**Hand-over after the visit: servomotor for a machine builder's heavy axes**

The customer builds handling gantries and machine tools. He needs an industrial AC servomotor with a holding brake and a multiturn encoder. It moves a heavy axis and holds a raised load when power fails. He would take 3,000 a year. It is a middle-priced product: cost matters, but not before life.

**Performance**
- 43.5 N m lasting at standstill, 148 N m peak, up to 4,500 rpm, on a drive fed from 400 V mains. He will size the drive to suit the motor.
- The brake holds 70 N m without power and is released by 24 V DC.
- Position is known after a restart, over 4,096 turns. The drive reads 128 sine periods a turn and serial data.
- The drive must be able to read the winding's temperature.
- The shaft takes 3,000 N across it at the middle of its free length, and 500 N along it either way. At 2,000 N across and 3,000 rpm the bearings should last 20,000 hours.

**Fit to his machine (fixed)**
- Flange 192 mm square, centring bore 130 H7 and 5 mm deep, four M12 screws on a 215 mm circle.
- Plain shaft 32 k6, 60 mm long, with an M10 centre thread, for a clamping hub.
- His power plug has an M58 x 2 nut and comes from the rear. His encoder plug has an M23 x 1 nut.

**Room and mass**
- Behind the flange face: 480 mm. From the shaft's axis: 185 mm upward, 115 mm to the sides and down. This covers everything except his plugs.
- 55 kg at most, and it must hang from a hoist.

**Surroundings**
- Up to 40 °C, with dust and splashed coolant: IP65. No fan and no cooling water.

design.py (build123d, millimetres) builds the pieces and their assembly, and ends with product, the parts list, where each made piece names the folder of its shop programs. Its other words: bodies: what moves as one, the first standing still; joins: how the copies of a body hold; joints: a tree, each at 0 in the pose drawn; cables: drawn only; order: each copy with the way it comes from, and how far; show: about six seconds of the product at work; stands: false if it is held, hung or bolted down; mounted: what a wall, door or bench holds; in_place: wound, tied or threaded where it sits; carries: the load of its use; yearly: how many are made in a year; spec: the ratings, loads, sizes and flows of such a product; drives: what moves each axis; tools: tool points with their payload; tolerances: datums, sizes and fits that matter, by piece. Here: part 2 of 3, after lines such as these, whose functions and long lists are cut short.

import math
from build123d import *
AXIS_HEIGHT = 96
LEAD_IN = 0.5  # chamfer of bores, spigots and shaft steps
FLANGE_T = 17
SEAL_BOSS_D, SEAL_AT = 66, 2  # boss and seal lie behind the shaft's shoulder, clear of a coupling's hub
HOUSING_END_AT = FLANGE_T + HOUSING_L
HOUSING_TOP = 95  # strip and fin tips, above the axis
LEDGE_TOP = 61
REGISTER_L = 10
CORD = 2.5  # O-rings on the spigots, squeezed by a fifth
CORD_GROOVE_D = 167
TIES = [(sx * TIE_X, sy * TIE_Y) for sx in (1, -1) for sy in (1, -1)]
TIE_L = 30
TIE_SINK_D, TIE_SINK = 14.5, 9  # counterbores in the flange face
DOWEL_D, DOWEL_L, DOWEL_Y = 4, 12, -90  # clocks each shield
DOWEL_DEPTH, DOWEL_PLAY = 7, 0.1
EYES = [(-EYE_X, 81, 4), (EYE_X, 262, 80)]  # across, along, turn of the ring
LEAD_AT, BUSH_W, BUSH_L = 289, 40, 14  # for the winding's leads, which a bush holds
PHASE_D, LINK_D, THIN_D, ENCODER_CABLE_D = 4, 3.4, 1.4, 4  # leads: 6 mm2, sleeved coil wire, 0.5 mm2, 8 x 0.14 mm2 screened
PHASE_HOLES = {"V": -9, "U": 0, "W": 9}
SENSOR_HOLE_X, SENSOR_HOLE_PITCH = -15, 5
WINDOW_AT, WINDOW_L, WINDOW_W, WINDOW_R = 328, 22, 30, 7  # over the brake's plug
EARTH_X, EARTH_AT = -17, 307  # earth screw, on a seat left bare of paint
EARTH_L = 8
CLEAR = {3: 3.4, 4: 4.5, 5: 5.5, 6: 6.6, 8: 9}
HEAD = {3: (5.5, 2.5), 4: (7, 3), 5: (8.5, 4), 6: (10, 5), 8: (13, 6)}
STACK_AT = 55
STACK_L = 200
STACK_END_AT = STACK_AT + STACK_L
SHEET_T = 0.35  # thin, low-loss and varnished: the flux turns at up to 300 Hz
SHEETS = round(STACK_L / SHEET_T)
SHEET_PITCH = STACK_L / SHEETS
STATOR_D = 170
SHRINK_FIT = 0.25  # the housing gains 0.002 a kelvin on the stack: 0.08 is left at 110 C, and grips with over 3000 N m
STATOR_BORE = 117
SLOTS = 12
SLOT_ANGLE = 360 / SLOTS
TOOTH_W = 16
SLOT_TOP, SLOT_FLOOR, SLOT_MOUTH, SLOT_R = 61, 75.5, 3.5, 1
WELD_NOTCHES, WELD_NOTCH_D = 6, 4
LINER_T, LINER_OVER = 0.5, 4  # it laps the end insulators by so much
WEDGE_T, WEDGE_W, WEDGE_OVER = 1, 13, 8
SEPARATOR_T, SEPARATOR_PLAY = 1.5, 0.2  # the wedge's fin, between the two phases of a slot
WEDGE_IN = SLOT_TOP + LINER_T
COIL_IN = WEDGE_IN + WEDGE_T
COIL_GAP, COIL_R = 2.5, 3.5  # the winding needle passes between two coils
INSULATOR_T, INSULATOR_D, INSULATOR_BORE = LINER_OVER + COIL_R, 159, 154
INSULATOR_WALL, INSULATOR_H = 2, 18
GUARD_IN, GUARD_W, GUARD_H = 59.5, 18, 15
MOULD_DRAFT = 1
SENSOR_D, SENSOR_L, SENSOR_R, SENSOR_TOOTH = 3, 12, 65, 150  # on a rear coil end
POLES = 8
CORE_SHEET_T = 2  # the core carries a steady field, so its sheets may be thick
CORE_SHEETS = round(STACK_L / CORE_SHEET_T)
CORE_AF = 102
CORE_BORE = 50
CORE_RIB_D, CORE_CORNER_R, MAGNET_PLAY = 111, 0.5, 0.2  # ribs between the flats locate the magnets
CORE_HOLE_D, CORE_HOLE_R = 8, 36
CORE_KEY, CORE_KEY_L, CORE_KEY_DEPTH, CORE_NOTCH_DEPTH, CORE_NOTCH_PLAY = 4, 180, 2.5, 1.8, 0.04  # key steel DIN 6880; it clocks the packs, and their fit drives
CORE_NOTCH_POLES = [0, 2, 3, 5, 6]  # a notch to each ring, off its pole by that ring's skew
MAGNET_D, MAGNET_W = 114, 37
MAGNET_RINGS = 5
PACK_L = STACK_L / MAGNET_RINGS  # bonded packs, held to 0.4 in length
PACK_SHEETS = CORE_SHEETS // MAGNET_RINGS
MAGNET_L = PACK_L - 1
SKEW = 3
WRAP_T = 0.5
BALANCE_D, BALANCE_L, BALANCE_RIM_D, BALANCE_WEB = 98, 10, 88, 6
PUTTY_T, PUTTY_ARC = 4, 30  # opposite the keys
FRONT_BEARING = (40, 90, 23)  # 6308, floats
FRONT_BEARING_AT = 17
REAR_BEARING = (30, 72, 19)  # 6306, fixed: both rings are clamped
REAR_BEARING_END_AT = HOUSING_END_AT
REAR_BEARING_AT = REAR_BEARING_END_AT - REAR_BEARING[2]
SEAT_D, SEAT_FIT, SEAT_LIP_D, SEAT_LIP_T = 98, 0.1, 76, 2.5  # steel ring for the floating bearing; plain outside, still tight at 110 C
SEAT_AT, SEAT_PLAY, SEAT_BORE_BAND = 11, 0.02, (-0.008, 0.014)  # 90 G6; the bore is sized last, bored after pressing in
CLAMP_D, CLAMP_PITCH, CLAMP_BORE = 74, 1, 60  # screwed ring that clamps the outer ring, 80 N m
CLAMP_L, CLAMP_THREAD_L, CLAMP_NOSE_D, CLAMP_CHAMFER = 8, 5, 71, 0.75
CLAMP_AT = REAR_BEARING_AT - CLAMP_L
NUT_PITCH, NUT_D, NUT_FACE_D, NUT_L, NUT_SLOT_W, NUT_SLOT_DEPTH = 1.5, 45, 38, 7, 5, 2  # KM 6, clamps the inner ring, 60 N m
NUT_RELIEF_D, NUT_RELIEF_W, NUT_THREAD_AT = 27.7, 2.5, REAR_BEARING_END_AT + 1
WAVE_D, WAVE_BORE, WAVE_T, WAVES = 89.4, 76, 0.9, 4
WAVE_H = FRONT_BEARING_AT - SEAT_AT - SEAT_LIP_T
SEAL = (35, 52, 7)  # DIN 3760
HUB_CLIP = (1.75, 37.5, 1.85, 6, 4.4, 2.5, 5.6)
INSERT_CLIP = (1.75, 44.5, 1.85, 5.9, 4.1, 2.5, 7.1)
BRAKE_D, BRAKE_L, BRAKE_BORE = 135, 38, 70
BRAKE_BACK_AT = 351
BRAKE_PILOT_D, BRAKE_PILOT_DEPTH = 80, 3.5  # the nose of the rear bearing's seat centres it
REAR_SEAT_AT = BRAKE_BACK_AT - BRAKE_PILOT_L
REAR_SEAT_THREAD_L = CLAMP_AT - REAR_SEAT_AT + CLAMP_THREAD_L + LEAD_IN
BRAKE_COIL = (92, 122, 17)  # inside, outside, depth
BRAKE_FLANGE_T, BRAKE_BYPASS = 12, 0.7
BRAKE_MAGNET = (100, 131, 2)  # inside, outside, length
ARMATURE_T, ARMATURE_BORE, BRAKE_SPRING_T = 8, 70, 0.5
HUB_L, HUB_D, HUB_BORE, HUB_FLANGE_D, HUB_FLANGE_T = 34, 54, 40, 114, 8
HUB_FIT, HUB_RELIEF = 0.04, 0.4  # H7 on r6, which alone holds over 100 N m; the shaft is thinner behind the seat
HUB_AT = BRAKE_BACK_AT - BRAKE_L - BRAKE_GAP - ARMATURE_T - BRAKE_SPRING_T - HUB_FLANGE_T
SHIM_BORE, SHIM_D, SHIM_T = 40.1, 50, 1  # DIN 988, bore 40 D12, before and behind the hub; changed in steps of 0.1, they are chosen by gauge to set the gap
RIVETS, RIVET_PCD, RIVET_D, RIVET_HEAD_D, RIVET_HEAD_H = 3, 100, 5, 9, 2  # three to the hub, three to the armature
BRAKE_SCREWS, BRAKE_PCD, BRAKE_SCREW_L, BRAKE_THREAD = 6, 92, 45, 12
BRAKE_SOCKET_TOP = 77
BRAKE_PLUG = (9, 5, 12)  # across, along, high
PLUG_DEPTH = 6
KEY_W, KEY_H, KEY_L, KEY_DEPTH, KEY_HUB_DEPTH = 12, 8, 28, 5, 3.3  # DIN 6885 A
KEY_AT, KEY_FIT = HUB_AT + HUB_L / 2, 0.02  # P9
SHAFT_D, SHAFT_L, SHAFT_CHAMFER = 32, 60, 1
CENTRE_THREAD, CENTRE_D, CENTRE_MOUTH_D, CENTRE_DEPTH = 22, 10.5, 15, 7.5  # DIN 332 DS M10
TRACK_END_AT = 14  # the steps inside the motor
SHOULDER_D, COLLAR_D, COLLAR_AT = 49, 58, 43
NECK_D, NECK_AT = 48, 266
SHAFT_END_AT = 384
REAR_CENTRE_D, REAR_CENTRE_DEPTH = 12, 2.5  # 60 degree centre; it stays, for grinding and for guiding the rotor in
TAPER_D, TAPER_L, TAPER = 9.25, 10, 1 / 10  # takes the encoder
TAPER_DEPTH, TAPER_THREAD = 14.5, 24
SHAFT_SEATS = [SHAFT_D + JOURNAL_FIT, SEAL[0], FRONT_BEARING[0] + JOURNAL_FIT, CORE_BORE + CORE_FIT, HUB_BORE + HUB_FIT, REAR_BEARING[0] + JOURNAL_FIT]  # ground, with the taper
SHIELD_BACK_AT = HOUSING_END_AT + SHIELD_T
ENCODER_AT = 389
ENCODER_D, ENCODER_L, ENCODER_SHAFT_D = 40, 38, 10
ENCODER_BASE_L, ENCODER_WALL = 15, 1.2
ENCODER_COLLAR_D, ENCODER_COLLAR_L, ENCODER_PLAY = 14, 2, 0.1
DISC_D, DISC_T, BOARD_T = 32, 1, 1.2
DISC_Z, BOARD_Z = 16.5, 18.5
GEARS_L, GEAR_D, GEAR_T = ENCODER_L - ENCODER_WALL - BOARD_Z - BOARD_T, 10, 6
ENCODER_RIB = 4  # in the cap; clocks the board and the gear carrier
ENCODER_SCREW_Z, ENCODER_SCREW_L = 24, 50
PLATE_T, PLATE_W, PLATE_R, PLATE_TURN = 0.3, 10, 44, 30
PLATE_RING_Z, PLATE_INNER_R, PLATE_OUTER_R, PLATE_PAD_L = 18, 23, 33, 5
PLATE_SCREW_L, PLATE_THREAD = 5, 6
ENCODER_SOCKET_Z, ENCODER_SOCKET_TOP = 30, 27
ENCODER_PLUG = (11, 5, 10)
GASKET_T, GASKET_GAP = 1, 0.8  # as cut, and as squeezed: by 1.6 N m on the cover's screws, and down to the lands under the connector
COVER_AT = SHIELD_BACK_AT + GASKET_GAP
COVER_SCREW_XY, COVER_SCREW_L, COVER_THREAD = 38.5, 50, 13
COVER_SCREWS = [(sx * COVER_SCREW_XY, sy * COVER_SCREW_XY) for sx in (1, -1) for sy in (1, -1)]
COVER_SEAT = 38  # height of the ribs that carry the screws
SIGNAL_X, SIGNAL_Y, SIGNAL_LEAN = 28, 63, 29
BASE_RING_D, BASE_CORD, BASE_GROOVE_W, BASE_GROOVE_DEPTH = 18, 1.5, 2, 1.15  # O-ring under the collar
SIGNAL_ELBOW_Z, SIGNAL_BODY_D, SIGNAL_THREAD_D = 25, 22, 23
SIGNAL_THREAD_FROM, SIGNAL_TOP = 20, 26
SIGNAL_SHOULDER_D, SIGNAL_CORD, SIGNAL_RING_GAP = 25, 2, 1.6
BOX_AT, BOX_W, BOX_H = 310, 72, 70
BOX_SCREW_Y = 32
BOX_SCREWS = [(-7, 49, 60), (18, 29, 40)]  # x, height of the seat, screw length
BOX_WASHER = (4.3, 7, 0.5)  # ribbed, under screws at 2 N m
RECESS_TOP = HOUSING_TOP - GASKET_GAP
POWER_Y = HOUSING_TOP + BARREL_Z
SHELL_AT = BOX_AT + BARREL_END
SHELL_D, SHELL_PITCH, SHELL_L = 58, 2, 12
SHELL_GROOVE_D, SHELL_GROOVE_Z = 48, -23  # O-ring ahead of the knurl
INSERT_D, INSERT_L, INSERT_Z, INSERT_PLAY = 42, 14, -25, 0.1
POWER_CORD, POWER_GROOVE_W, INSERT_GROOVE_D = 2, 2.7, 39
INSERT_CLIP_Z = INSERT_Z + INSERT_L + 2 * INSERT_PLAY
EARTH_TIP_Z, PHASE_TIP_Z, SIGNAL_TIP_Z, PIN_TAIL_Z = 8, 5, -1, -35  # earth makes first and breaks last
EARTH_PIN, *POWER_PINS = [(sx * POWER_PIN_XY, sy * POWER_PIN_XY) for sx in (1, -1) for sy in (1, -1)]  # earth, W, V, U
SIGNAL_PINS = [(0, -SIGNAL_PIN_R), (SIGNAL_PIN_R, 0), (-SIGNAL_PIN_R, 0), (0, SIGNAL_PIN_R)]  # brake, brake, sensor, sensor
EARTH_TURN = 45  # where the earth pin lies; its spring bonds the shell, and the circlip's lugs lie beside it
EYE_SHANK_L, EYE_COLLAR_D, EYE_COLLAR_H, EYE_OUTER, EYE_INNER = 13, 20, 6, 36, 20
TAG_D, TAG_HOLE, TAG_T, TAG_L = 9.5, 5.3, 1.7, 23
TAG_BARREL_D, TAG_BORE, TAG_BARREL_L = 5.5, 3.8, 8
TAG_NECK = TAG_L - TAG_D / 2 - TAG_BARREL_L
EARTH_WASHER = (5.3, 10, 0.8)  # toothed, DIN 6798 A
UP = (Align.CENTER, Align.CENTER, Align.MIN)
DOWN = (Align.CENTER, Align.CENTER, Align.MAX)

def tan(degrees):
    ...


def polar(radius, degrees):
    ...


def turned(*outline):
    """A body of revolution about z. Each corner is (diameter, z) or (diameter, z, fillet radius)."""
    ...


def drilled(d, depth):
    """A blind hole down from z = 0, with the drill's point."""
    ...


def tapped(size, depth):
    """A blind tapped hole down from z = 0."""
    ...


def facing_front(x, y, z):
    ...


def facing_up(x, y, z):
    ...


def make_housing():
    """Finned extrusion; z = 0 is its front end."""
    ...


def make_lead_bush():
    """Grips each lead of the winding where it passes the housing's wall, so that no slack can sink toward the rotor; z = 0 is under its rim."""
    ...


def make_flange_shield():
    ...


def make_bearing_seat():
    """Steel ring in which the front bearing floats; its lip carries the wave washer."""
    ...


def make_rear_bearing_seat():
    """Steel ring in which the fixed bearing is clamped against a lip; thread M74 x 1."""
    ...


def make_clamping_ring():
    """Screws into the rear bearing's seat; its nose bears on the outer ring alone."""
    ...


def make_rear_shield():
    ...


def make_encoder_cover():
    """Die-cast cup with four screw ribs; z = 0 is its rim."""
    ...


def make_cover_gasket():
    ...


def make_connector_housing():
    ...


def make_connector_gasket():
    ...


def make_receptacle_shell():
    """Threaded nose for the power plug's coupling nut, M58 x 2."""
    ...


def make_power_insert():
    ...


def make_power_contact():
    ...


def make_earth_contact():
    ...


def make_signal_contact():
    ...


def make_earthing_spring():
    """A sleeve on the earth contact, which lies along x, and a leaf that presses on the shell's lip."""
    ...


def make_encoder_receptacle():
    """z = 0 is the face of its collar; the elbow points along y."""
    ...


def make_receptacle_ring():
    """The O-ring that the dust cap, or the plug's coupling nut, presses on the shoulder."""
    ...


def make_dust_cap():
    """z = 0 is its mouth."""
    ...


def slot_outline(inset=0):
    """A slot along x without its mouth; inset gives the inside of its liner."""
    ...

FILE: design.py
def make_stator_lamination():
    with BuildPart() as lamination:
        with BuildSketch():
            Circle((STATOR_D + SHRINK_FIT) / 2)
            Circle(STATOR_BORE / 2, mode=Mode.SUBTRACT)
            with PolarLocations(0, SLOTS, start_angle=SLOT_ANGLE / 2):
                add(slot_outline(), mode=Mode.SUBTRACT)
            with PolarLocations(SLOT_TOP - 1, SLOTS, start_angle=SLOT_ANGLE / 2):
                Rectangle(2 * SLOT_MOUTH, SLOT_MOUTH, mode=Mode.SUBTRACT)
            with PolarLocations(STATOR_D / 2, WELD_NOTCHES):  # the seams lie below the outside
                Circle(WELD_NOTCH_D / 2, mode=Mode.SUBTRACT)
        extrude(amount=SHEET_T)
    return lamination.part


def make_slot_liner():
    """Lines the slot up to its mouth."""
    with BuildPart() as liner:
        with BuildSketch():
            add(slot_outline())
            add(slot_outline(LINER_T), mode=Mode.SUBTRACT)
            with Locations((SLOT_TOP, 0)):
                Rectangle(SLOT_MOUTH, SLOT_MOUTH, mode=Mode.SUBTRACT)
        extrude(amount=STACK_L + 2 * LINER_OVER)
    return liner.part


def wedge_section():
    """Flat on the liner's two lips, with a fin between the two coils down to the slot's floor."""
    ridge, tip = COIL_IN / math.cos(math.radians(SLOT_ANGLE / 2)), SLOT_FLOOR - LINER_T - SEPARATOR_PLAY
    eaves, root = [ridge - w / 2 * tan(SLOT_ANGLE / 2) for w in (WEDGE_W, SEPARATOR_T)]
    half = [(WEDGE_IN, WEDGE_W / 2), (eaves, WEDGE_W / 2), (root, SEPARATOR_T / 2), (tip, SEPARATOR_T / 2)]
    return [*[(r, -v) for r, v in half], *reversed(half)]


def make_slot_wedge():
    with BuildPart() as wedge:
        with BuildSketch():
            Polygon(*wedge_section(), align=None)
        extrude(amount=STACK_L + 2 * WEDGE_OVER)
    return wedge.part


def insulator_pockets():
    """The hollows under the crowns, which keep the walls even."""
    with BuildPart() as pockets:
        with BuildSketch():
            with PolarLocations(COIL_IN, SLOTS):
                RectangleRounded(INSULATOR_BORE / 2 - 1 - COIL_IN, TOOTH_W - 2 * INSULATOR_WALL, 1.5, align=(Align.MIN, Align.CENTER))
        extrude(amount=INSULATOR_T - INSULATOR_WALL, taper=MOULD_DRAFT)
        fillet(pockets.edges().group_by(Axis.Z)[-1], 1)
    return pockets.part


def make_end_insulator():
    """Its foot covers the teeth and the slots' rims, and surrounds the liners' ends. On each tooth a round crown roofs the liners' edges and carries the wire.
    A guard stands inside the coils, and a wall outside."""
    wall, crown = INSULATOR_BORE + 2 * INSULATOR_WALL, TOOTH_W + 2 * LINER_T
    lean, ease = 2 * tan(MOULD_DRAFT) * (INSULATOR_H - LINER_OVER), tan(MOULD_DRAFT) * LINER_OVER
    with BuildPart() as opening:
        for z, grow in ((0, ease), (LINER_OVER, 0)):
            with BuildSketch(Plane.XY.offset(z)):
                add(slot_outline(-grow))
                with Locations((SLOT_TOP - 1, 0)):
                    Rectangle(2 * SLOT_MOUTH, SLOT_MOUTH + 2 * grow)
        loft(ruled=True)
    with BuildPart() as finger:
        with BuildSketch(Plane.YZ.offset(GUARD_IN + INSULATOR_WALL / 2)) as arch:
            with Locations((0, LINER_OVER)):
                Rectangle(crown, 2 * COIL_R)
            fillet(arch.vertices().group_by(Axis.Y)[-1], COIL_R)
        extrude(amount=INSULATOR_BORE / 2 + 0.5 - GUARD_IN - INSULATOR_WALL / 2)
        split(bisect_by=Plane.XY.offset(LINER_OVER))
        with BuildSketch(Plane.XY.offset(LINER_OVER)):
            with Locations((GUARD_IN, 0)):
                Rectangle(INSULATOR_WALL, GUARD_W, align=(Align.MIN, Align.CENTER))
        extrude(amount=GUARD_H - LINER_OVER, taper=MOULD_DRAFT)
    with BuildPart() as insulator:
        add(turned((2 * (GUARD_IN + ease), 0), (INSULATOR_D - 2 * ease, 0), (INSULATOR_D, LINER_OVER), (wall + lean, LINER_OVER), (wall, INSULATOR_H), (INSULATOR_BORE + lean, INSULATOR_H),
                   (INSULATOR_BORE, LINER_OVER), (2 * GUARD_IN, LINER_OVER)))
        with PolarLocations(0, SLOTS, start_angle=SLOT_ANGLE / 2):
            add(opening.part, mode=Mode.SUBTRACT)
        with PolarLocations(0, SLOTS):
            add(finger.part)
        add(insulator_pockets(), mode=Mode.SUBTRACT)
    return insulator.part


def coil_side(x):
    """How far the coil reaches from the middle of its tooth, at x along the tooth."""
    return x * tan(SLOT_ANGLE / 2) - COIL_GAP / 2 / math.cos(math.radians(SLOT_ANGLE / 2))


def make_coil():
    """The bundle of turns round the tooth along x; z = 0 is the middle of the stack."""
    inner, floor, half = TOOTH_W / 2 + LINER_T, SLOT_FLOOR - LINER_T, math.radians(SLOT_ANGLE / 2)
    deepest = (floor - inner * math.sin(half)) / math.cos(half)
    widest = floor * math.cos(half) + COIL_GAP / 2 * math.sin(half)
    with BuildPart() as coil:
        with BuildSketch() as bundle:
            Polygon((COIL_IN, inner), (deepest, inner), (widest, coil_side(widest)), (COIL_IN, coil_side(COIL_IN)), align=None)
            chamfer(bundle.vertices(), SLOT_R)
        with BuildSketch(Plane.YZ, mode=Mode.PRIVATE) as former:
            RectangleRounded(2 * inner, STACK_L + 2 * INSULATOR_T, COIL_R)
        sweep(path=former.sketch.wire())
    return coil.part


def make_temperature_sensor():
    with BuildPart() as sensor:
        Cylinder(SENSOR_D / 2, SENSOR_L, align=UP)
        fillet(sensor.edges().filter_by(GeomType.CIRCLE), SENSOR_D / 4)
    return sensor.part


# ---------------------------------------------------------------- rotor


def shaft_outline():
    """(diameter, z) from the drive end to the encoder end, without the grooves."""
    end, track, front, core, hub, rear = SHAFT_SEATS
    c, behind, shoulder, stop = LEAD_IN, HUB_BORE - HUB_RELIEF, FRONT_BEARING_AT + FRONT_BEARING[2], STACK_AT - BALANCE_WEB
    return [(end - 2 * SHAFT_CHAMFER, -SHAFT_L), (end, SHAFT_CHAMFER - SHAFT_L), (end, 0), (track - 2 * c, 0), (track, c), (track, TRACK_END_AT),
            (front - 2 * c, TRACK_END_AT), (front, TRACK_END_AT + 2 * c), (front, shoulder), (SHOULDER_D, shoulder), (SHOULDER_D, COLLAR_AT), (COLLAR_D - 2 * c, COLLAR_AT), (COLLAR_D, COLLAR_AT + c),
            (COLLAR_D, stop), (core, stop), (core, NECK_AT - 2), (NECK_D, NECK_AT), (NECK_D, HUB_AT - SHIM_T), (hub, HUB_AT - SHIM_T), (hub, HUB_AT + HUB_L), (behind, HUB_AT + HUB_L + SHIM_T),
            (behind, REAR_BEARING_AT - 2 * c), (behind - 2 * c, REAR_BEARING_AT), (rear, REAR_BEARING_AT), (rear, NUT_THREAD_AT - NUT_RELIEF_W),
            (REAR_BEARING[0], NUT_THREAD_AT), (REAR_BEARING[0], SHAFT_END_AT - 2 * c), (REAR_BEARING[0] - 4 * c, SHAFT_END_AT)]


SHAFT_GROOVES = [(HUB_AT + HUB_L + SHIM_T, HUB_CLIP[1], HUB_CLIP[2]), (NUT_THREAD_AT - NUT_RELIEF_W, NUT_RELIEF_D, NUT_RELIEF_W)]  # from, diameter, width
KEYWAYS = [(KEY_AT, HUB_BORE, KEY_L, KEY_W, KEY_DEPTH), (STACK_AT + STACK_L / 2, CORE_BORE, CORE_KEY_L, CORE_KEY, CORE_KEY_DEPTH)]  # middle, seat, key's length and width, depth


def taper_d(depth):
    """The encoder's seat, so far below the shaft's end."""
    return TAPER_D - TAPER * (depth - REAR_CENTRE_DEPTH)


def make_shaft():
    with BuildPart() as shaft:
        add(turned((0, -SHAFT_L), *shaft_outline(), (0, SHAFT_END_AT)))
        for at, d, width in SHAFT_GROOVES:
            add(turned((d, at), (COLLAR_D, at), (COLLAR_D, at + width), (d, at + width)), mode=Mode.SUBTRACT)
        with Locations(facing_front(0, 0, -SHAFT_L)):
            add(tapped(10, CENTRE_THREAD), mode=Mode.SUBTRACT)
            add(turned((0, 0), (CENTRE_MOUTH_D, 0), (0, -CENTRE_MOUTH_D / 2 / tan(30))), mode=Mode.SUBTRACT)
            add(drilled(CENTRE_D, CENTRE_DEPTH), mode=Mode.SUBTRACT)
        with Locations((0, 0, SHAFT_END_AT)):
            add(tapped(5, TAPER_THREAD), mode=Mode.SUBTRACT)
            add(turned((0, 0), (taper_d(0), 0), (taper_d(TAPER_DEPTH), -TAPER_DEPTH), (0, -TAPER_DEPTH)), mode=Mode.SUBTRACT)
            add(turned((0, 0), (REAR_CENTRE_D, 0), (0, -REAR_CENTRE_D / 2 / tan(30))), mode=Mode.SUBTRACT)
        for at, seat, length, width, depth in KEYWAYS:
            with BuildSketch(Plane(facing_up(0, seat / 2 - depth, at))):
                SlotOverall(length + 0.2, width - KEY_FIT, rotation=90)
            extrude(amount=2 * depth, mode=Mode.SUBTRACT)
    return shaft.part


def skew(ring):
    return (ring - (MAGNET_RINGS - 1) / 2) * SKEW


def notch_angle(ring):
    """Where a sheet has the notch that takes the key in that ring."""
    return CORE_NOTCH_POLES[ring] * 360 / POLES - skew(ring)


def core_notches():
    with BuildSketch() as notches:
        for ring in range(MAGNET_RINGS):
            with PolarLocations(CORE_BORE / 2 + CORE_NOTCH_DEPTH, 1, start_angle=notch_angle(ring)):
                RectangleRounded(2 * CORE_NOTCH_DEPTH, CORE_KEY + CORE_NOTCH_PLAY, CORE_CORNER_R, align=(Align.MAX, Align.CENTER))
    return notches.sketch


def make_rotor_lamination():
    with BuildPart() as lamination:
        with BuildSketch():
            Circle(CORE_RIB_D / 2)
            with PolarLocations(CORE_AF / 2, POLES):
                RectangleRounded(MAGNET_D - CORE_AF, MAGNET_W + MAGNET_PLAY, CORE_CORNER_R, align=(Align.MIN, Align.CENTER), mode=Mode.SUBTRACT)
            Circle(CORE_BORE / 2, mode=Mode.SUBTRACT)
            add(core_notches(), mode=Mode.SUBTRACT)
            with PolarLocations(CORE_HOLE_R, POLES):
                Circle(CORE_HOLE_D / 2, mode=Mode.SUBTRACT)
        extrude(amount=CORE_SHEET_T)
    return lamination.part


def make_magnet():
    """Loaf-shaped segment for the flat along x."""
    with BuildPart() as magnet:
        with BuildSketch() as loaf:
            with Locations((CORE_AF / 2, 0)):
                Rectangle(MAGNET_D, MAGNET_W, align=(Align.MIN, Align.CENTER))
            Circle(MAGNET_D / 2, mode=Mode.INTERSECT)
            chamfer(loaf.vertices().group_by(Axis.X)[0], CORE_CORNER_R)
        extrude(amount=MAGNET_L)
    return magnet.part


def make_rotor_wrap():
    with BuildPart() as wrap:
        Cylinder(MAGNET_D / 2 + WRAP_T, STACK_L, align=UP)
        Hole(MAGNET_D / 2)
    return wrap.part


def make_balancing_ring():
    """Closes the core at z = 0; its rim holds the balancing putty."""
    c = LEAD_IN
    with BuildPart() as ring:
        add(turned((CORE_BORE + 2 * c, 0), (BALANCE_D, 0), (BALANCE_D, BALANCE_L - c), (BALANCE_D - 2 * c, BALANCE_L), (BALANCE_RIM_D, BALANCE_L), (BALANCE_RIM_D, BALANCE_WEB),
                   (CORE_BORE + 2 * c, BALANCE_WEB), (CORE_BORE, BALANCE_WEB - c), (CORE_BORE, c)))
    return ring.part


def make_balancing_putty():
    with BuildPart() as putty:
        with BuildSketch(Plane.XZ):
            Polygon((BALANCE_RIM_D / 2 - 2 * PUTTY_T, 0), (BALANCE_RIM_D / 2, 0), (BALANCE_RIM_D / 2, PUTTY_T), (BALANCE_RIM_D / 2 - PUTTY_T, PUTTY_T), align=None)
        revolve(axis=Axis.Z, revolution_arc=PUTTY_ARC)
    return putty.part


# ---------------------------------------------------------------- brake; z = 0 is the back of its body, or the front of its hub


def plug_shape(size, play=0):
    """A keyed plug that stands on z = 0."""
    across, along, high = size
    with BuildPart() as plug:
        with BuildSketch() as flat:
            Rectangle(across + play, along + play)
            chamfer(flat.vertices().group_by(Axis.Y)[-1], along / 4)
        extrude(amount=high)
    return plug.part


def socket_shape(size, depth):
    """The socket for that plug; z = 0 is its mouth."""
    with BuildPart() as socket:
        Box(size[0] + 2, size[1] + 2, depth, align=DOWN)
        with Locations((0, 0, -PLUG_DEPTH)):
            add(plug_shape(size, 0.1), mode=Mode.SUBTRACT)
    return socket.part


def make_brake_body():
    """The inner pole with the mounting flange."""
    pole, recess = BRAKE_COIL[0], -BRAKE_PILOT_DEPTH
    with BuildPart() as body:
        add(turned((BRAKE_BORE, -BRAKE_L), (pole, -BRAKE_L), (pole, -BRAKE_FLANGE_T), (BRAKE_D, -BRAKE_FLANGE_T), (BRAKE_D, -1), (BRAKE_D - 2, 0), (BRAKE_PILOT_D, 0), (BRAKE_PILOT_D, recess), (BRAKE_BORE, recess)))
        with PolarLocations(BRAKE_PCD / 2, BRAKE_SCREWS):
            Hole(6 / 2, depth=BRAKE_THREAD)
    return body.part


def make_brake_outer_pole():
    """Stands on the magnet, and touches the inner pole nowhere."""
    inside, outside, depth = BRAKE_COIL
    bore, back = inside + 2 * BRAKE_BYPASS, -BRAKE_FLANGE_T - BRAKE_MAGNET[2]
    with BuildPart() as pole:
        add(turned((outside, -BRAKE_L), (BRAKE_D, -BRAKE_L), (BRAKE_D, back), (bore, back), (bore, depth - BRAKE_L), (outside, depth - BRAKE_L)))
    return pole.part


def make_brake_coil():
    inside, outside, depth = BRAKE_COIL
    with BuildPart() as coil:
        add(turned((inside, 1 - BRAKE_L), (outside, 1 - BRAKE_L), (outside, depth - BRAKE_L), (inside, depth - BRAKE_L)))
    return coil.part


def make_brake_magnet():
    """Magnetised along the axis."""
    inside, outside, length = BRAKE_MAGNET
    with BuildPart() as magnet:
        add(turned((inside, -BRAKE_FLANGE_T - length), (outside, -BRAKE_FLANGE_T - length), (outside, -BRAKE_FLANGE_T), (inside, -BRAKE_FLANGE_T)))
    return magnet.part


def make_brake_socket():
    with BuildPart() as socket:
        with Locations(facing_up(0, BRAKE_SOCKET_TOP, 0)):
            add(socket_shape(BRAKE_PLUG, 2 * PLUG_DEPTH))
        Cylinder(BRAKE_D / 2, BRAKE_L, mode=Mode.SUBTRACT)
    return socket.part


def make_brake_plug():
    return plug_shape(BRAKE_PLUG)


def make_brake_hub():
    c = LEAD_IN
    with BuildPart() as hub:
        add(turned((HUB_BORE + 2 * c, 0), (HUB_FLANGE_D, 0), (HUB_FLANGE_D, HUB_FLANGE_T), (HUB_D, HUB_FLANGE_T), (HUB_D, HUB_L), (HUB_BORE, HUB_L), (HUB_BORE, c)))
        Box(KEY_W, HUB_BORE / 2 + KEY_HUB_DEPTH, HUB_L, align=(Align.CENTER, Align.MIN, Align.MIN), mode=Mode.SUBTRACT)
        with PolarLocations(RIVET_PCD / 2, RIVETS):
            Hole(RIVET_D / 2)
        with PolarLocations(RIVET_PCD / 2, RIVETS, start_angle=180 / RIVETS):
            Hole(RIVET_HEAD_D / 2 + 0.5)
    return hub.part


def make_brake_spring():
    """Flat ring, riveted to hub and armature in turn: it carries the torque and lifts the armature."""
    with BuildPart() as spring:
        Cylinder(HUB_FLANGE_D / 2, BRAKE_SPRING_T, align=UP)
        Hole(ARMATURE_BORE / 2)
        with PolarLocations(RIVET_PCD / 2, 2 * RIVETS):
            Hole(RIVET_D / 2)
    return spring.part


def make_brake_armature():
    with BuildPart() as armature:
        Cylinder(BRAKE_D / 2, ARMATURE_T, align=UP)
        Hole(ARMATURE_BORE / 2)
        with PolarLocations(RIVET_PCD / 2, RIVETS):
            Hole(RIVET_HEAD_D / 2 + 0.5)
        with Locations((0, 0, ARMATURE_T)):
            with PolarLocations(RIVET_PCD / 2, RIVETS, start_angle=180 / RIVETS):
                CounterBoreHole(RIVET_D / 2, RIVET_HEAD_D / 2 + 0.5, ARMATURE_T / 2)
    return armature.part


def rivet(grip):
    with BuildPart() as body:
        add(turned((0, -RIVET_HEAD_H), (RIVET_HEAD_D, -RIVET_HEAD_H, 1), (RIVET_HEAD_D, 0), (RIVET_D, 0), (RIVET_D, grip), (RIVET_HEAD_D, grip), (RIVET_HEAD_D, grip + RIVET_HEAD_H, 1), (0, grip + RIVET_HEAD_H)))
    return body.part


def parallel_key(length, width, height):
    with BuildPart() as key:
        with BuildSketch():
            SlotOverall(length, width, rotation=90)
        extrude(amount=height)
        chamfer(key.faces().sort_by(Axis.Z)[0].edges() + key.faces().sort_by(Axis.Z)[-1].edges(), LEAD_IN)
    return key.part


# ---------------------------------------------------------------- encoder; z = 0 is the front of its body


def make_encoder_body():
    """Base with the bearings and the light source, two pads for the spring plate, and the cap."""
    room, bore = ENCODER_D - 2 * ENCODER_WALL, ENCODER_SHAFT_D + ENCODER_PLAY
    with BuildPart() as body:
        with BuildSketch():
            Rectangle(PLATE_W, 2 * PLATE_INNER_R, rotation=PLATE_TURN)
            Circle(ENCODER_SHAFT_D, mode=Mode.SUBTRACT)
        extrude(amount=PLATE_PAD_L)
        add(turned((bore, 0), (ENCODER_D, 0), (ENCODER_D, ENCODER_L, 1), (bore, ENCODER_L), (bore, ENCODER_L - ENCODER_WALL), (room, ENCODER_L - ENCODER_WALL),
                   (room, BOARD_Z), (DISC_D + 1, BOARD_Z), (DISC_D + 1, ENCODER_BASE_L), (bore, ENCODER_BASE_L)))
        with Locations(facing_up(0, ENCODER_SOCKET_TOP, ENCODER_SOCKET_Z)):
            add(socket_shape(ENCODER_PLUG, ENCODER_SOCKET_TOP - room / 2 - 0.1))
        with Locations((0, -room / 2 - 0.5, BOARD_Z)):
            Box(ENCODER_RIB, ENCODER_RIB + 0.5, BOARD_T + GEARS_L, align=(Align.CENTER, Align.MIN, Align.MIN))
    return body.part


def make_encoder_spring_plate():
    """Keeps the body from turning. Two legs stand on the shield, at z = 0, and give along x; two hang down to the body's pads and give along y; the ring between them gives along z."""
    t, pad = PLATE_T, ENCODER_AT - SHIELD_BACK_AT
    with BuildPart() as plate:
        with BuildSketch(Plane.XY.offset(PLATE_RING_Z)):
            Circle(PLATE_OUTER_R)
            Rectangle(2 * (PLATE_OUTER_R + t), PLATE_W)
            Circle(PLATE_INNER_R + 2, mode=Mode.SUBTRACT)
            with GridLocations(0, 2 * PLATE_INNER_R + PLATE_W / 2, 1, 2):
                Rectangle(PLATE_W, PLATE_W / 2)
        extrude(amount=t)
        with BuildSketch():  # outer legs
            with GridLocations(2 * PLATE_OUTER_R + t, 0, 2, 1):
                Rectangle(t, PLATE_W)
        extrude(amount=PLATE_RING_Z)
        with BuildSketch(Plane.XY.offset(pad)):  # inner legs
            with GridLocations(0, 2 * PLATE_INNER_R + t, 1, 2):
                Rectangle(PLATE_W, t)
        extrude(amount=PLATE_RING_Z - pad)
        with BuildSketch():  # feet
            SlotCenterToCenter(2 * PLATE_R, PLATE_W)
            Rectangle(2 * PLATE_OUTER_R, PLATE_W, mode=Mode.SUBTRACT)
            with PolarLocations(PLATE_R, 2):
                Circle(CLEAR[3] / 2, mode=Mode.SUBTRACT)
        extrude(amount=t)
    return plate.part

def make_encoder_shaft():
    """Hollow shaft with its taper, the shoulders for the body's bearings, and the code disc."""
    mouth, bore, back = SHAFT_END_AT - REAR_CENTRE_DEPTH - ENCODER_AT, 5.3, ENCODER_BASE_L + ENCODER_PLAY
    with BuildPart() as shaft:
        add(turned((bore, mouth - TAPER_L), (TAPER_D - TAPER * TAPER_L, mouth - TAPER_L), (TAPER_D, mouth), (TAPER_D, -ENCODER_COLLAR_L), (ENCODER_COLLAR_D, -ENCODER_COLLAR_L),
                   (ENCODER_COLLAR_D, -ENCODER_PLAY), (ENCODER_SHAFT_D, -ENCODER_PLAY), (ENCODER_SHAFT_D, back), (ENCODER_COLLAR_D, back), (ENCODER_COLLAR_D, DISC_Z), (DISC_D, DISC_Z),
                   (DISC_D, DISC_Z + DISC_T), (ENCODER_SHAFT_D, DISC_Z + DISC_T), (ENCODER_SHAFT_D, ENCODER_SCREW_Z), (bore, ENCODER_SCREW_Z)))
    return shaft.part


def make_encoder_board():
    """Detector board that reads the code disc and the gear train's magnets."""
    with BuildPart() as board:
        Cylinder(ENCODER_D / 2 - ENCODER_WALL, BOARD_T, align=UP)
        Hole(ENCODER_SHAFT_D / 2 + 1)
        with Locations((0, ENCODER_WALL - ENCODER_D / 2)):
            Box(ENCODER_RIB, 2 * ENCODER_RIB, BOARD_T, align=UP, mode=Mode.SUBTRACT)
    return board.part


def make_encoder_gears():
    """Carrier of the gear train that counts the turns."""
    with BuildPart() as carrier:
        Cylinder(ENCODER_D / 2 - ENCODER_WALL, GEARS_L, align=UP)
        Hole(ENCODER_SHAFT_D / 2 + 0.5)
        with PolarLocations(ENCODER_D * 0.3, 3, start_angle=90):
            Cylinder(GEAR_D / 2, GEAR_T, align=UP, mode=Mode.SUBTRACT)
        with Locations((0, ENCODER_WALL - ENCODER_D / 2)):
            Box(ENCODER_RIB, 2 * ENCODER_RIB, GEARS_L, align=UP, mode=Mode.SUBTRACT)
    return carrier.part


def make_encoder_plug():
    return plug_shape(ENCODER_PLUG)


# ---------------------------------------------------------------- standard parts


def cap_screw(size, length):
    head, socket = HEAD[size]
    with BuildPart() as screw:
        add(turned((0, -length), (0.85 * size, -length), (size, 0.075 * size - length), (size, 0), (head, 0), (head, 0.9 * size), (head - 0.2 * size, size), (0, size)))
        with BuildSketch(Plane.XY.offset(size)):
            RegularPolygon(socket / 2, 6, major_radius=False)
        extrude(amount=-0.55 * size, mode=Mode.SUBTRACT)
    return screw.part


def inner_ring(bore, outside, width):
    pitch, land = (bore + outside) / 2, bore + 0.3 * (outside - bore)
    with BuildPart() as ring:
        add(turned((bore, 0, 1), (land, 0), (land, width), (bore, width, 1)))
        with Locations((0, 0, width / 2)):
            Torus(pitch / 2, 0.15 * (outside - bore) + 0.1, mode=Mode.SUBTRACT)
    return ring.part


def outer_ring(bore, outside, width):
    """With both seals, and its balls as one ring"""
    pitch, land, lip = (bore + outside) / 2, outside - 0.3 * (outside - bore), bore + 0.3 * (outside - bore) + 0.3
    with BuildPart() as ring:
        add(turned((outside, 0, 1), (outside, width, 1), (land, width), (land, width - 0.6), (lip, width - 0.6), (lip, width - 1.8), (land, width - 1.8), (land, 1.8), (lip, 1.8), (lip, 0.6), (land, 0.6), (land, 0)))
        with Locations((0, 0, width / 2)):
            Torus(pitch / 2, 0.15 * (outside - bore))
    return ring.part


def o_ring(bore, cord):
    with BuildPart() as ring:
        Torus((bore + cord) / 2, cord / 2)
    return ring.part


def shaft_circlip(thick, groove, _, lug, back, hole, gap):
    inner, across = groove / 2, gap / 2 + hole
    with BuildPart() as ring:
        with BuildSketch():
            with Locations((0, 0.2 * back)):
                Circle(inner + 0.8 * back)
            with Locations((-across, -0.6 * inner), (across, -0.6 * inner)):
                Rectangle(2 * hole, inner + lug, align=(Align.CENTER, Align.MAX))
            Circle(inner + lug, mode=Mode.INTERSECT)
            Circle(inner, mode=Mode.SUBTRACT)
            Rectangle(gap, inner + 2 * lug, align=(Align.CENTER, Align.MAX), mode=Mode.SUBTRACT)
            down = math.sqrt((inner + lug - hole) ** 2 - across**2)
            with Locations((-across, -down), (across, -down)):
                Circle(hole / 2, mode=Mode.SUBTRACT)
        extrude(amount=thick)
    return ring.part


def bore_circlip(thick, groove, _, lug, back, hole, gap):
    outer = groove / 2
    reach, across = outer - lug + hole, gap / 2 + hole
    turn = math.asin(across / reach)
    with BuildPart() as ring:
        with BuildSketch():
            Circle(outer + back)
            with Locations((0, -0.2 * back)):
                Circle(outer - 0.8 * back, mode=Mode.SUBTRACT)
            with Locations(Location((0, 0, 0), (0, 0, math.degrees(turn)))):
                with Locations((-gap / 4, -outer)):
                    Rectangle(2 * hole + gap / 2, 2 * lug)
            mirror(about=Plane.YZ)
            Circle(outer, mode=Mode.INTERSECT)
            Rectangle(gap, 2 * outer, align=(Align.CENTER, Align.MAX), mode=Mode.SUBTRACT)
            with Locations(*[(side * across, -reach * math.cos(turn)) for side in (-1, 1)]):
                Circle(hole / 2, mode=Mode.SUBTRACT)
        extrude(amount=thick)
    return ring.part


def make_wave_washer():
    def crest_line(radius):
        wave = (WAVE_H - WAVE_T) / 2
        return Edge.make_spline([(*polar(radius, a), wave + wave * math.cos(math.radians(WAVES * a))) for a in range(0, 360, 10)], periodic=True)

    with BuildPart() as spring:
        extrude(Face.make_surface_from_curves(crest_line(WAVE_BORE / 2), crest_line(WAVE_D / 2)), amount=WAVE_T, dir=(0, 0, 1))
    return spring.part


def make_shaft_seal():
    """z = 0 is its air side; a sprung lip and a dust lip."""
    r, h, w = SEAL[0] / 2, (SEAL[1] - SEAL[0]) / 2, SEAL[2]
    ring = [(0.93, 0), (1, 0.1), (1, 0.9), (0.93, 1), (0.76, 1), (0.72, 0.95), (0.72, 0.28)]
    lip = [(0.3, 0.28), (0.25, 0.42), (0.3, 0.56), (0.3, 0.76), (0.36, 0.8), (0.36, 0.88), (0.3, 0.95), (0.23, 0.95), (0, 0.72), (0.205, 0.28), (0.21, 0.18), (0, 0.1), (0, 0.04), (0.22, 0)]
    with BuildPart() as seal:
        with BuildSketch(Plane.XZ):
            Polygon(*[(r + a * h, b * w) for a, b in ring], *[(r + a * w, b * w) for a, b in lip], align=None)
            with Locations((r + 0.34 * w, 0.66 * w)):
                Circle(0.07 * w)
        revolve(axis=Axis.Z)
    return seal.part


def make_lifting_eye():
    wire = (EYE_OUTER - EYE_INNER) / 2
    with BuildPart() as eye:
        add(turned((0, -EYE_SHANK_L), (6.5, -EYE_SHANK_L), (8, 0.75 - EYE_SHANK_L), (8, 0), (EYE_COLLAR_D, 0), (EYE_COLLAR_D, 0.45 * EYE_COLLAR_H), (0.56 * wire, EYE_COLLAR_H), (0, EYE_COLLAR_H)))
        with Locations(Location((0, 0, EYE_OUTER / 2), (90, 0, 0))):
            Torus(EYE_OUTER / 2 - wire / 2, wire / 2)
    return eye.part


def make_dowel():
    with BuildPart() as dowel:
        Cylinder(DOWEL_D / 2, DOWEL_L, align=UP)
        chamfer(dowel.edges().filter_by(GeomType.CIRCLE), LEAD_IN)
    return dowel.part


def make_earth_terminal():
    """The wire leaves along x."""
    with BuildPart() as terminal:
        with BuildSketch():
            Circle(TAG_D / 2)
            Rectangle(TAG_NECK + 0.6, 0.85 * TAG_BARREL_D, align=(Align.MIN, Align.CENTER))
            Circle(TAG_HOLE / 2, mode=Mode.SUBTRACT)
        extrude(amount=TAG_T)
        with BuildSketch(Plane.YZ.offset(TAG_NECK)):
            with Locations((0, TAG_BARREL_D / 2)):
                Circle(TAG_BARREL_D / 2)
                Circle(TAG_BORE / 2, mode=Mode.SUBTRACT)
        extrude(amount=TAG_BARREL_L)
    return terminal.part


def washer(bore, outside, thick):
    """A shim; or a lock washer without its teeth"""
    with BuildPart() as ring:
        Cylinder(outside / 2, thick, align=UP)
        Hole(bore / 2)
    return ring.part


def make_lock_nut():
    """z = 0 is the face that bears on the ring."""
    bore, c = REAR_BEARING[0], LEAD_IN
    with BuildPart() as nut:
        add(turned((bore, 0), (NUT_FACE_D, 0), (NUT_D, (NUT_D - NUT_FACE_D) / 2 * tan(30)), (NUT_D, NUT_L - c), (NUT_D - 2 * c, NUT_L), (bore, NUT_L)))
        with PolarLocations(NUT_D / 2, 4):
            Box(2 * NUT_SLOT_DEPTH, NUT_SLOT_W, NUT_L, align=UP, mode=Mode.SUBTRACT)
    return nut.part


# ---------------------------------------------------------------- places

MOTOR = Location(Plane(origin=(0, 0, AXIS_HEIGHT), x_dir=(0, 1, 0), z_dir=(1, 0, 0)))
FLIP = Rot(180, 0, 0)
BOX = Pos(BOX_AT, 0, AXIS_HEIGHT + HOUSING_TOP)
POWER = MOTOR * Pos(0, POWER_Y, SHELL_AT)
SIGNAL = MOTOR * Pos(SIGNAL_X, SIGNAL_Y, SHIELD_BACK_AT) * Rot(0, 0, -SIGNAL_LEAN)
TOOTH_ANGLES = [k * SLOT_ANGLE for k in range(SLOTS)]
SLOT_ANGLES = [angle + SLOT_ANGLE / 2 for angle in TOOTH_ANGLES]
SPRING_AT = HUB_AT + HUB_FLANGE_T


def on_axis(at, turn=0):
    return MOTOR * Pos(0, 0, at) * Rot(0, 0, turn)


def pack_turn(ring):
    """Brings that ring's notch up to the key."""
    return 90 - notch_angle(ring)


def coil_end(radius):
    """Where the rear end of a coil lies at that radius."""
    return STACK_END_AT + INSULATOR_T + coil_side(radius) - TOOTH_W / 2 - LINER_T


def sensor_place():
    """The sensor lies across the end of a coil, its leads toward the top of the motor."""
    lift = SENSOR_D / 2 / math.cos(math.radians(SLOT_ANGLE / 2))
    return on_axis(coil_end(SENSOR_R) + lift, SENSOR_TOOTH) * Location((SENSOR_R, SENSOR_L / 2, 0), (90, 0, 0))


if __name__ == "__main__":
    stator_lamination, rotor_lamination, magnet = make_stator_lamination(), make_rotor_lamination(), make_magnet()
    liner, wedge, coil, insulator = make_slot_liner(), make_slot_wedge(), make_coil(), make_end_insulator()
    balancing_ring, putty, eye, dowel = make_balancing_ring(), make_balancing_putty(), make_lifting_eye(), make_dowel()
    shield_ring, power_contact, signal_contact = o_ring(CORD_GROOVE_D, CORD), make_power_contact(), make_signal_contact()
    corner_screw, brake_screw, cover_screw, plate_screw = cap_screw(8, TIE_L), cap_screw(6, BRAKE_SCREW_L), cap_screw(5, COVER_SCREW_L), cap_screw(3, PLATE_SCREW_L)
    (long_x, long_seat, long_l), (short_x, short_seat, short_l) = BOX_SCREWS
    long_screw, short_screw = cap_screw(4, long_l), cap_screw(4, short_l)
    hub_rivet, armature_rivet = rivet(HUB_FLANGE_T + BRAKE_SPRING_T), rivet(BRAKE_SPRING_T + ARMATURE_T / 2)
    shim, box_washer = washer(SHIM_BORE, SHIM_D, SHIM_T), washer(*BOX_WASHER)
    earth = MOTOR * facing_up(EARTH_X, RECESS_TOP, EARTH_AT)
    assembly = Compound(children=[
        on_axis(FLANGE_T) * make_housing(),  # Housing-1
        on_axis(0) * make_flange_shield(),  # Flange shield-1
        on_axis(HOUSING_END_AT) * make_rear_shield(),  # Rear shield-1
        on_axis(COVER_AT) * make_encoder_cover(),  # Encoder cover-1
        on_axis(SHIELD_BACK_AT) * make_cover_gasket(),  # Cover gasket-1
        BOX * make_connector_housing(),  # Connector housing-1
        BOX * Pos(0, 0, -GASKET_GAP) * make_connector_gasket(),  # Connector gasket-1
        MOTOR * facing_up(0, RECESS_TOP, LEAD_AT) * make_lead_bush(),  # Lead bush-1
        POWER * make_receptacle_shell(),  # Receptacle shell-1
        POWER * Pos(0, 0, SHELL_GROOVE_Z) * o_ring(SHELL_GROOVE_D, POWER_CORD),  # Shell O-ring-1
        POWER * make_power_insert(),  # Power insert-1
        *[POWER * Pos(x, y) * power_contact for x, y in POWER_PINS],  # Power contact
        POWER * Pos(*EARTH_PIN) * make_earth_contact(),  # Earth contact-1
        POWER * Rot(0, 0, EARTH_TURN) * make_earthing_spring(),  # Earthing spring-1
        *[POWER * Pos(x, y) * signal_contact for x, y in SIGNAL_PINS],  # Signal contact
        POWER * Pos(0, 0, INSERT_Z + INSERT_L / 2) * o_ring(INSERT_GROOVE_D, POWER_CORD),  # Insert O-ring-1
        POWER * Pos(0, 0, INSERT_CLIP_Z) * Rot(0, 0, EARTH_TURN + 90) * bore_circlip(*INSERT_CLIP),  # Insert circlip-1
        SIGNAL * make_encoder_receptacle(),  # Encoder receptacle-1
        SIGNAL * Pos(0, 0, BASE_GROOVE_DEPTH / 2) * o_ring(BASE_RING_D, BASE_CORD),  # Base O-ring-1
        SIGNAL * facing_up(0, SIGNAL_THREAD_FROM - SIGNAL_RING_GAP / 2, SIGNAL_ELBOW_Z) * make_receptacle_ring(),  # Receptacle O-ring-1
        SIGNAL * facing_up(0, SIGNAL_THREAD_FROM, SIGNAL_ELBOW_Z) * make_dust_cap(),  # Dust cap-1
        *[MOTOR * facing_up(x, LEDGE_TOP, at) * Rot(0, 0, -turn) * eye for x, at, turn in EYES],  # Lifting eye
        *[MOTOR * facing_front(x, y, TIE_SINK) * corner_screw for x, y in TIES],  # Corner screw
        *[MOTOR * Pos(x, y, SHIELD_BACK_AT) * corner_screw for x, y in TIES],  # Corner screw
        *[MOTOR * Pos(x, y, COVER_AT + COVER_SEAT) * cover_screw for x, y in COVER_SCREWS],  # Cover screw
        *[BOX * Pos(x, side * BOX_SCREW_Y, seat) * box_washer for x, seat, _ in BOX_SCREWS for side in (1, -1)],  # Connector washer
        *[BOX * Pos(long_x, side * BOX_SCREW_Y, long_seat + BOX_WASHER[2]) * long_screw for side in (1, -1)],  # Long connector screw
        *[BOX * Pos(short_x, side * BOX_SCREW_Y, short_seat + BOX_WASHER[2]) * short_screw for side in (1, -1)],  # Short connector screw
        *[MOTOR * Pos(0, DOWEL_Y, at) * dowel for at in (FLANGE_T + DOWEL_DEPTH - DOWEL_L, HOUSING_END_AT - DOWEL_DEPTH)],  # Dowel
        *[on_axis(at) * shield_ring for at in (FLANGE_T + REGISTER_L / 2, HOUSING_END_AT - REGISTER_L / 2)],  # Shield O-ring
        earth * make_earth_terminal(),  # Earth terminal-1
        earth * Pos(0, 0, TAG_T) * washer(*EARTH_WASHER),  # Earth washer-1
        earth * Pos(0, 0, TAG_T + EARTH_WASHER[2]) * cap_screw(5, EARTH_L),  # Earth screw-1
        *[on_axis(STACK_AT + k * SHEET_PITCH) * stator_lamination for k in range(SHEETS)],  # Stator lamination
        *[on_axis(STACK_AT - LINER_OVER, angle) * liner for angle in SLOT_ANGLES],  # Slot liner
        *[on_axis(STACK_AT - WEDGE_OVER, angle) * wedge for angle in SLOT_ANGLES],  # Slot wedge
        *[place * insulator for place in (on_axis(STACK_AT) * FLIP, on_axis(STACK_END_AT))],  # End insulator
        *[on_axis(STACK_AT + STACK_L / 2, angle) * coil for angle in TOOTH_ANGLES],  # Coil
        sensor_place() * make_temperature_sensor(),  # Temperature sensor-1
        on_axis(0) * make_shaft(),  # Shaft-1
        MOTOR * facing_up(0, CORE_BORE / 2 - CORE_KEY_DEPTH, STACK_AT + STACK_L / 2) * parallel_key(CORE_KEY_L, CORE_KEY, CORE_KEY),  # Core key-1
        *[on_axis(STACK_AT + k * CORE_SHEET_T, pack_turn(k // PACK_SHEETS)) * rotor_lamination for k in range(CORE_SHEETS)],  # Rotor lamination
        *[on_axis(STACK_AT + (ring + 0.5) * PACK_L - MAGNET_L / 2, skew(ring) + pole * 360 / POLES) * magnet for ring in range(MAGNET_RINGS) for pole in range(POLES)],  # Magnet
        on_axis(STACK_AT) * make_rotor_wrap(),  # Rotor wrap-1
        *[place * balancing_ring for place in (on_axis(STACK_AT) * FLIP, on_axis(STACK_END_AT))],  # Balancing ring
        *[place * putty for place in (on_axis(STACK_AT - BALANCE_WEB, PUTTY_ARC / 2 - 90) * FLIP, on_axis(STACK_END_AT + BALANCE_WEB, -PUTTY_ARC / 2 - 90))],  # Balancing putty
        on_axis(SEAT_AT) * make_bearing_seat(),  # Bearing seat-1
        on_axis(SEAT_AT + SEAT_LIP_T) * make_wave_washer(),  # Wave washer-1
        on_axis(SEAL_AT) * make_shaft_seal(),  # Shaft seal-1
        on_axis(FRONT_BEARING_AT) * inner_ring(*FRONT_BEARING),  # Front bearing inner ring-1
        on_axis(FRONT_BEARING_AT) * outer_ring(*FRONT_BEARING),  # Front bearing outer ring-1
        on_axis(REAR_BEARING_AT) * inner_ring(*REAR_BEARING),  # Rear bearing inner ring-1
        on_axis(REAR_BEARING_AT) * outer_ring(*REAR_BEARING),  # Rear bearing outer ring-1
        on_axis(REAR_SEAT_AT) * make_rear_bearing_seat(),  # Rear bearing seat-1
        on_axis(CLAMP_AT) * make_clamping_ring(),  # Clamping ring-1
        on_axis(REAR_BEARING_END_AT) * make_lock_nut(),  # Lock nut-1
        on_axis(BRAKE_BACK_AT) * make_brake_body(),  # Brake body-1
        on_axis(BRAKE_BACK_AT) * make_brake_outer_pole(),  # Brake outer pole-1
        on_axis(BRAKE_BACK_AT) * make_brake_coil(),  # Brake coil-1
        on_axis(BRAKE_BACK_AT) * make_brake_magnet(),  # Brake magnet-1
        on_axis(WINDOW_AT) * make_brake_socket(),  # Brake socket-1
        MOTOR * facing_up(0, BRAKE_SOCKET_TOP - PLUG_DEPTH, WINDOW_AT) * make_brake_plug(),  # Brake plug-1
        on_axis(HUB_AT) * make_brake_hub(),  # Brake hub-1
        on_axis(SPRING_AT) * make_brake_spring(),  # Brake spring-1
        on_axis(SPRING_AT + BRAKE_SPRING_T) * make_brake_armature(),  # Brake armature-1
        *[on_axis(HUB_AT, k * 360 / RIVETS) * Pos(RIVET_PCD / 2, 0) * hub_rivet for k in range(RIVETS)],  # Hub rivet
        *[on_axis(SPRING_AT, (k + 0.5) * 360 / RIVETS) * Pos(RIVET_PCD / 2, 0) * armature_rivet for k in range(RIVETS)],  # Armature rivet
        MOTOR * facing_up(0, HUB_BORE / 2 - KEY_DEPTH, KEY_AT) * parallel_key(KEY_L, KEY_W, KEY_H),  # Key-1
        *[on_axis(at) * shim for at in (HUB_AT - SHIM_T, HUB_AT + HUB_L)],  # Shim
        on_axis(HUB_AT + HUB_L + SHIM_T) * shaft_circlip(*HUB_CLIP),  # Hub circlip-1
        *[on_axis(SHIELD_BACK_AT, k * 360 / BRAKE_SCREWS) * Pos(BRAKE_PCD / 2, 0) * brake_screw for k in range(BRAKE_SCREWS)],  # Brake screw
        on_axis(ENCODER_AT) * make_encoder_body(),  # Encoder body-1
        on_axis(SHIELD_BACK_AT, PLATE_TURN) * make_encoder_spring_plate(),  # Encoder spring plate-1
        on_axis(ENCODER_AT) * make_encoder_shaft(),  # Encoder shaft-1
        on_axis(ENCODER_AT + BOARD_Z) * make_encoder_board(),  # Encoder board-1
        on_axis(ENCODER_AT + BOARD_Z + BOARD_T) * make_encoder_gears(),  # Encoder gear train-1
        MOTOR * facing_up(0, ENCODER_SOCKET_TOP - PLUG_DEPTH, ENCODER_AT + ENCODER_SOCKET_Z) * make_encoder_plug(),  # Encoder plug-1
        on_axis(ENCODER_AT + ENCODER_SCREW_Z) * cap_screw(5, ENCODER_SCREW_L),  # Encoder screw-1
        *[on_axis(SHIELD_BACK_AT + PLATE_T, PLATE_TURN + turn) * Pos(PLATE_R, 0) * plate_screw for turn in (0, 180)],  # Plate screw
    ])


# ---------------------------------------------------------------- wiring

PHASES = {"V": (120, 68), "U": (90, 64), "W": (60, 72)}  # first tooth, radius of its links
TAIL_TURN = 3  # a coil starts so many degrees before its tooth, and ends as many after it
LINK_AT, GATHER_Y = 283, 68  # the leads come together at this height under their bush
PIN_AT = SHELL_AT + PIN_TAIL_Z
EARTH_Y = RECESS_TOP + TAG_BARREL_D / 2


def wire(d, colour, *corners):
    """A lead along straight runs, in the motor's coordinates, with bends of a little over three diameters."""
    points = [Vector(corner) for corner in corners]
    ways = [(b - a).normalized() for a, b in zip(points, points[1:])]
    spots = [(points[0], ways[0])]
    for corner, before, after in zip(points[1:], ways, ways[1:]):
        back = 3.2 * d * tan(before.get_angle(after) / 2)
        spots += [(corner - before * back, before), (corner + after * back, after)]
    spots.append((points[-1], ways[-1]))
    return {"d": d, "finish": colour, "through": [["frame", [round(v, 2) for v in (p.Z, p.X, p.Y + AXIS_HEIGHT)], [round(v, 3) for v in (w.Z, w.X, w.Y)]] for p, w in spots]}


def link(radius, start, end):
    """From the tail of a coil at one angle, over its neighbours, to a tail at the other."""
    steps = max(int((end - start) / 14), 1)
    arc = [(*polar(radius, start + (end - start) * k / steps), LINK_AT) for k in range(steps + 1)]
    return wire(LINK_D, "cream plastic", (*polar(radius, start), coil_end(radius)), *arc, (*polar(radius, end), coil_end(radius)))


def to_pin(pin, x, y, at):
    """The spare length: a bow over (x, y) at the front of the connector housing, and back to the contact."""
    return (x, y, at), (pin[0], POWER_Y + pin[1], WINDOW_AT), (pin[0], POWER_Y + pin[1], PIN_AT)


def phase_lead(phase, colour, pin, top):
    (tooth, radius), hole = PHASES[phase], PHASE_HOLES[phase]
    tail = polar(radius, tooth - TAIL_TURN)
    under = [(*tail, LEAD_AT), (hole, GATHER_Y, LEAD_AT)] if hole else [(hole, radius, LEAD_AT)]
    return wire(PHASE_D, colour, (*tail, coil_end(radius)), *under, *to_pin(pin, hole, top, LEAD_AT))


def sensor_lead(side, colour, radius, *corners):
    place, hole = MOTOR.inverse() * sensor_place(), LEAD_AT - side * SENSOR_HOLE_PITCH / 2
    start, turn = [(place * Pos(side * (SENSOR_D - THIN_D) / 2, 0, z)).position for z in (SENSOR_L, SENSOR_L + 3)]
    return wire(THIN_D, colour, start, turn, (*polar(radius, 130), LINK_AT - 6), (*polar(radius, 120), hole), (SENSOR_HOLE_X, GATHER_Y + 5, hole), (SENSOR_HOLE_X, RECESS_TOP + 12, hole), *corners)


def brake_lead(side, colour, *corners):
    x = side * BRAKE_PLUG[0] / 4
    return wire(THIN_D, colour, (x, BRAKE_SOCKET_TOP - PLUG_DEPTH + BRAKE_PLUG[2], WINDOW_AT), (x, RECESS_TOP + 12, WINDOW_AT), *corners)


# ---------------------------------------------------------------- product


def copies(name, count):
    return [f"{name}-{k + 1}" for k in range(count)]


def made(folder, material, finish, **more):
    return {"folder": folder, "material": material, "finish": finish, **more}


def bought(name, material, finish, grams, **more):
    return {"bought": name, "material": material, "finish": finish, "grams": grams, **more}


def thread(male, d, pitch, start, end):
    return {"male": male, "d": d, "pitch": pitch, "from": list(start), "to": list(end)}


def put(names, way=None, travel=None):
    names = [names] if isinstance(names, str) else names
    return {"put": names, "from": list(way), "travel": travel} if way else {"put": names}


FRONT, REAR, ABOVE = (-1, 0, 0), (1, 0, 0), (0, 0, 1)
PAINT = "#2f3133 paint"
STATOR, CORE = copies("Stator lamination", SHEETS), copies("Rotor lamination", CORE_SHEETS)
MAGNETS, COILS = copies("Magnet", MAGNET_RINGS * POLES), copies("Coil", SLOTS)
LINERS, WEDGES = copies("Slot liner", SLOTS), copies("Slot wedge", SLOTS)
CONTACTS = [*copies("Power contact", 3), "Earth contact-1", "Earthing spring-1", *copies("Signal contact", 4)]
PACKS = [CORE[ring * PACK_SHEETS:(ring + 1) * PACK_SHEETS] for ring in range(MAGNET_RINGS)]
BRAKE_FIXED = ["Brake body-1", "Brake outer pole-1", "Brake coil-1", "Brake magnet-1", "Brake socket-1"]
BRAKE_TURNING = ["Brake hub-1", "Brake spring-1", "Brake armature-1", *copies("Hub rivet", RIVETS), *copies("Armature rivet", RIVETS)]
ENCODER_PARTS = ["Encoder body-1", "Encoder spring plate-1", "Encoder shaft-1", "Encoder board-1", "Encoder gear train-1"]
LOCKED = {"Housing-1": copies("Corner screw", 8) + copies("Long connector screw", 2) + copies("Short connector screw", 2), "Brake body-1": copies("Brake screw", BRAKE_SCREWS),
          "Shaft-1": ["Encoder screw-1", "Lock nut-1"], "Rear bearing seat-1": ["Clamping ring-1"],
          "Rear shield-1": [*copies("Cover screw", 4), *copies("Plate screw", 2), "Encoder receptacle-1"]}
BRAKE = "permanent magnet holding brake 70 N m, 24 V 1.3 A, bore 40, 135 x 55"
ENCODER = "optical multiturn encoder, 128 periods, 4096 turns, 7 to 12 V, taper 1:10, with spring plate"
INSERT = "power connector insert M58, 3 + leading earth + 4 crimp contacts, with earthing spring, 630 V 150 A"
RECEPTACLE = "angled connector receptacle M23, 10 pins, 60 V 7 A, rotatable, M16 x 1.5 base"
SIGNAL_WAY = (0, *reversed(polar(1, SIGNAL_LEAN)))

product = {
    "name": "Permanent magnet servomotor, 192 mm flange, 43.5 N m, with brake and multiturn encoder",
    "yearly": 3000,
    "pieces": {
        "Housing": made("housing", "aluminium 6063-T6", PAINT),
        "Flange shield": made("flange_shield", "aluminium A356", PAINT),  # both shields are also heat treated to T6 before machining
        "Rear shield": made("rear_shield", "aluminium A356", PAINT),
        "Encoder cover": made("encoder_cover", "aluminium A380", PAINT),
        "Connector housing": made("connector_housing", "aluminium A380", PAINT),
        "Receptacle shell": made("receptacle_shell", "brass C360", "nickel", threads=[thread(True, SHELL_D, SHELL_PITCH, (0, 0, 0), (0, 0, SHELL_L))]),
        "Cover gasket": made("cover_gasket", "rubber FKM", "black rubber"),
        "Connector gasket": made("connector_gasket", "rubber FKM", "black rubber"),
        "Lead bush": made("lead_bush", "silicone", "#b5482f rubber"),
        "Bearing seat": made("bearing_seat", "steel C45", "bright steel"),
        "Rear bearing seat": made("rear_bearing_seat", "steel C45", "bright steel", threads=[thread(False, CLAMP_D, CLAMP_PITCH, (0, 0, 0), (0, 0, REAR_SEAT_THREAD_L))]),
        "Clamping ring": made("clamping_ring", "free-cutting steel 11SMnPb30", "bright steel", threads=[thread(True, CLAMP_D, CLAMP_PITCH, (0, 0, 0), (0, 0, CLAMP_THREAD_L))]),
        "Stator lamination": made("stator_lamination", "electrical steel M270-35A", "grey steel"),
        "Slot liner": made("slot_liner", "PPSU", "cream plastic"),
        "Slot wedge": made("slot_wedge", "PPS-GF40", "brown plastic"),
        "End insulator": made("end_insulator", "PPS-GF40", "brown plastic"),
        "Shaft": made("shaft", "steel C45", "bright steel", threads=[thread(True, REAR_BEARING[0], NUT_PITCH, (0, 0, NUT_THREAD_AT), (0, 0, SHAFT_END_AT))]),
        "Rotor lamination": made("rotor_lamination", "steel DC01", "grey steel"),
        "Balancing ring": made("balancing_ring", "free-cutting steel 11SMnPb30", "bright steel"),
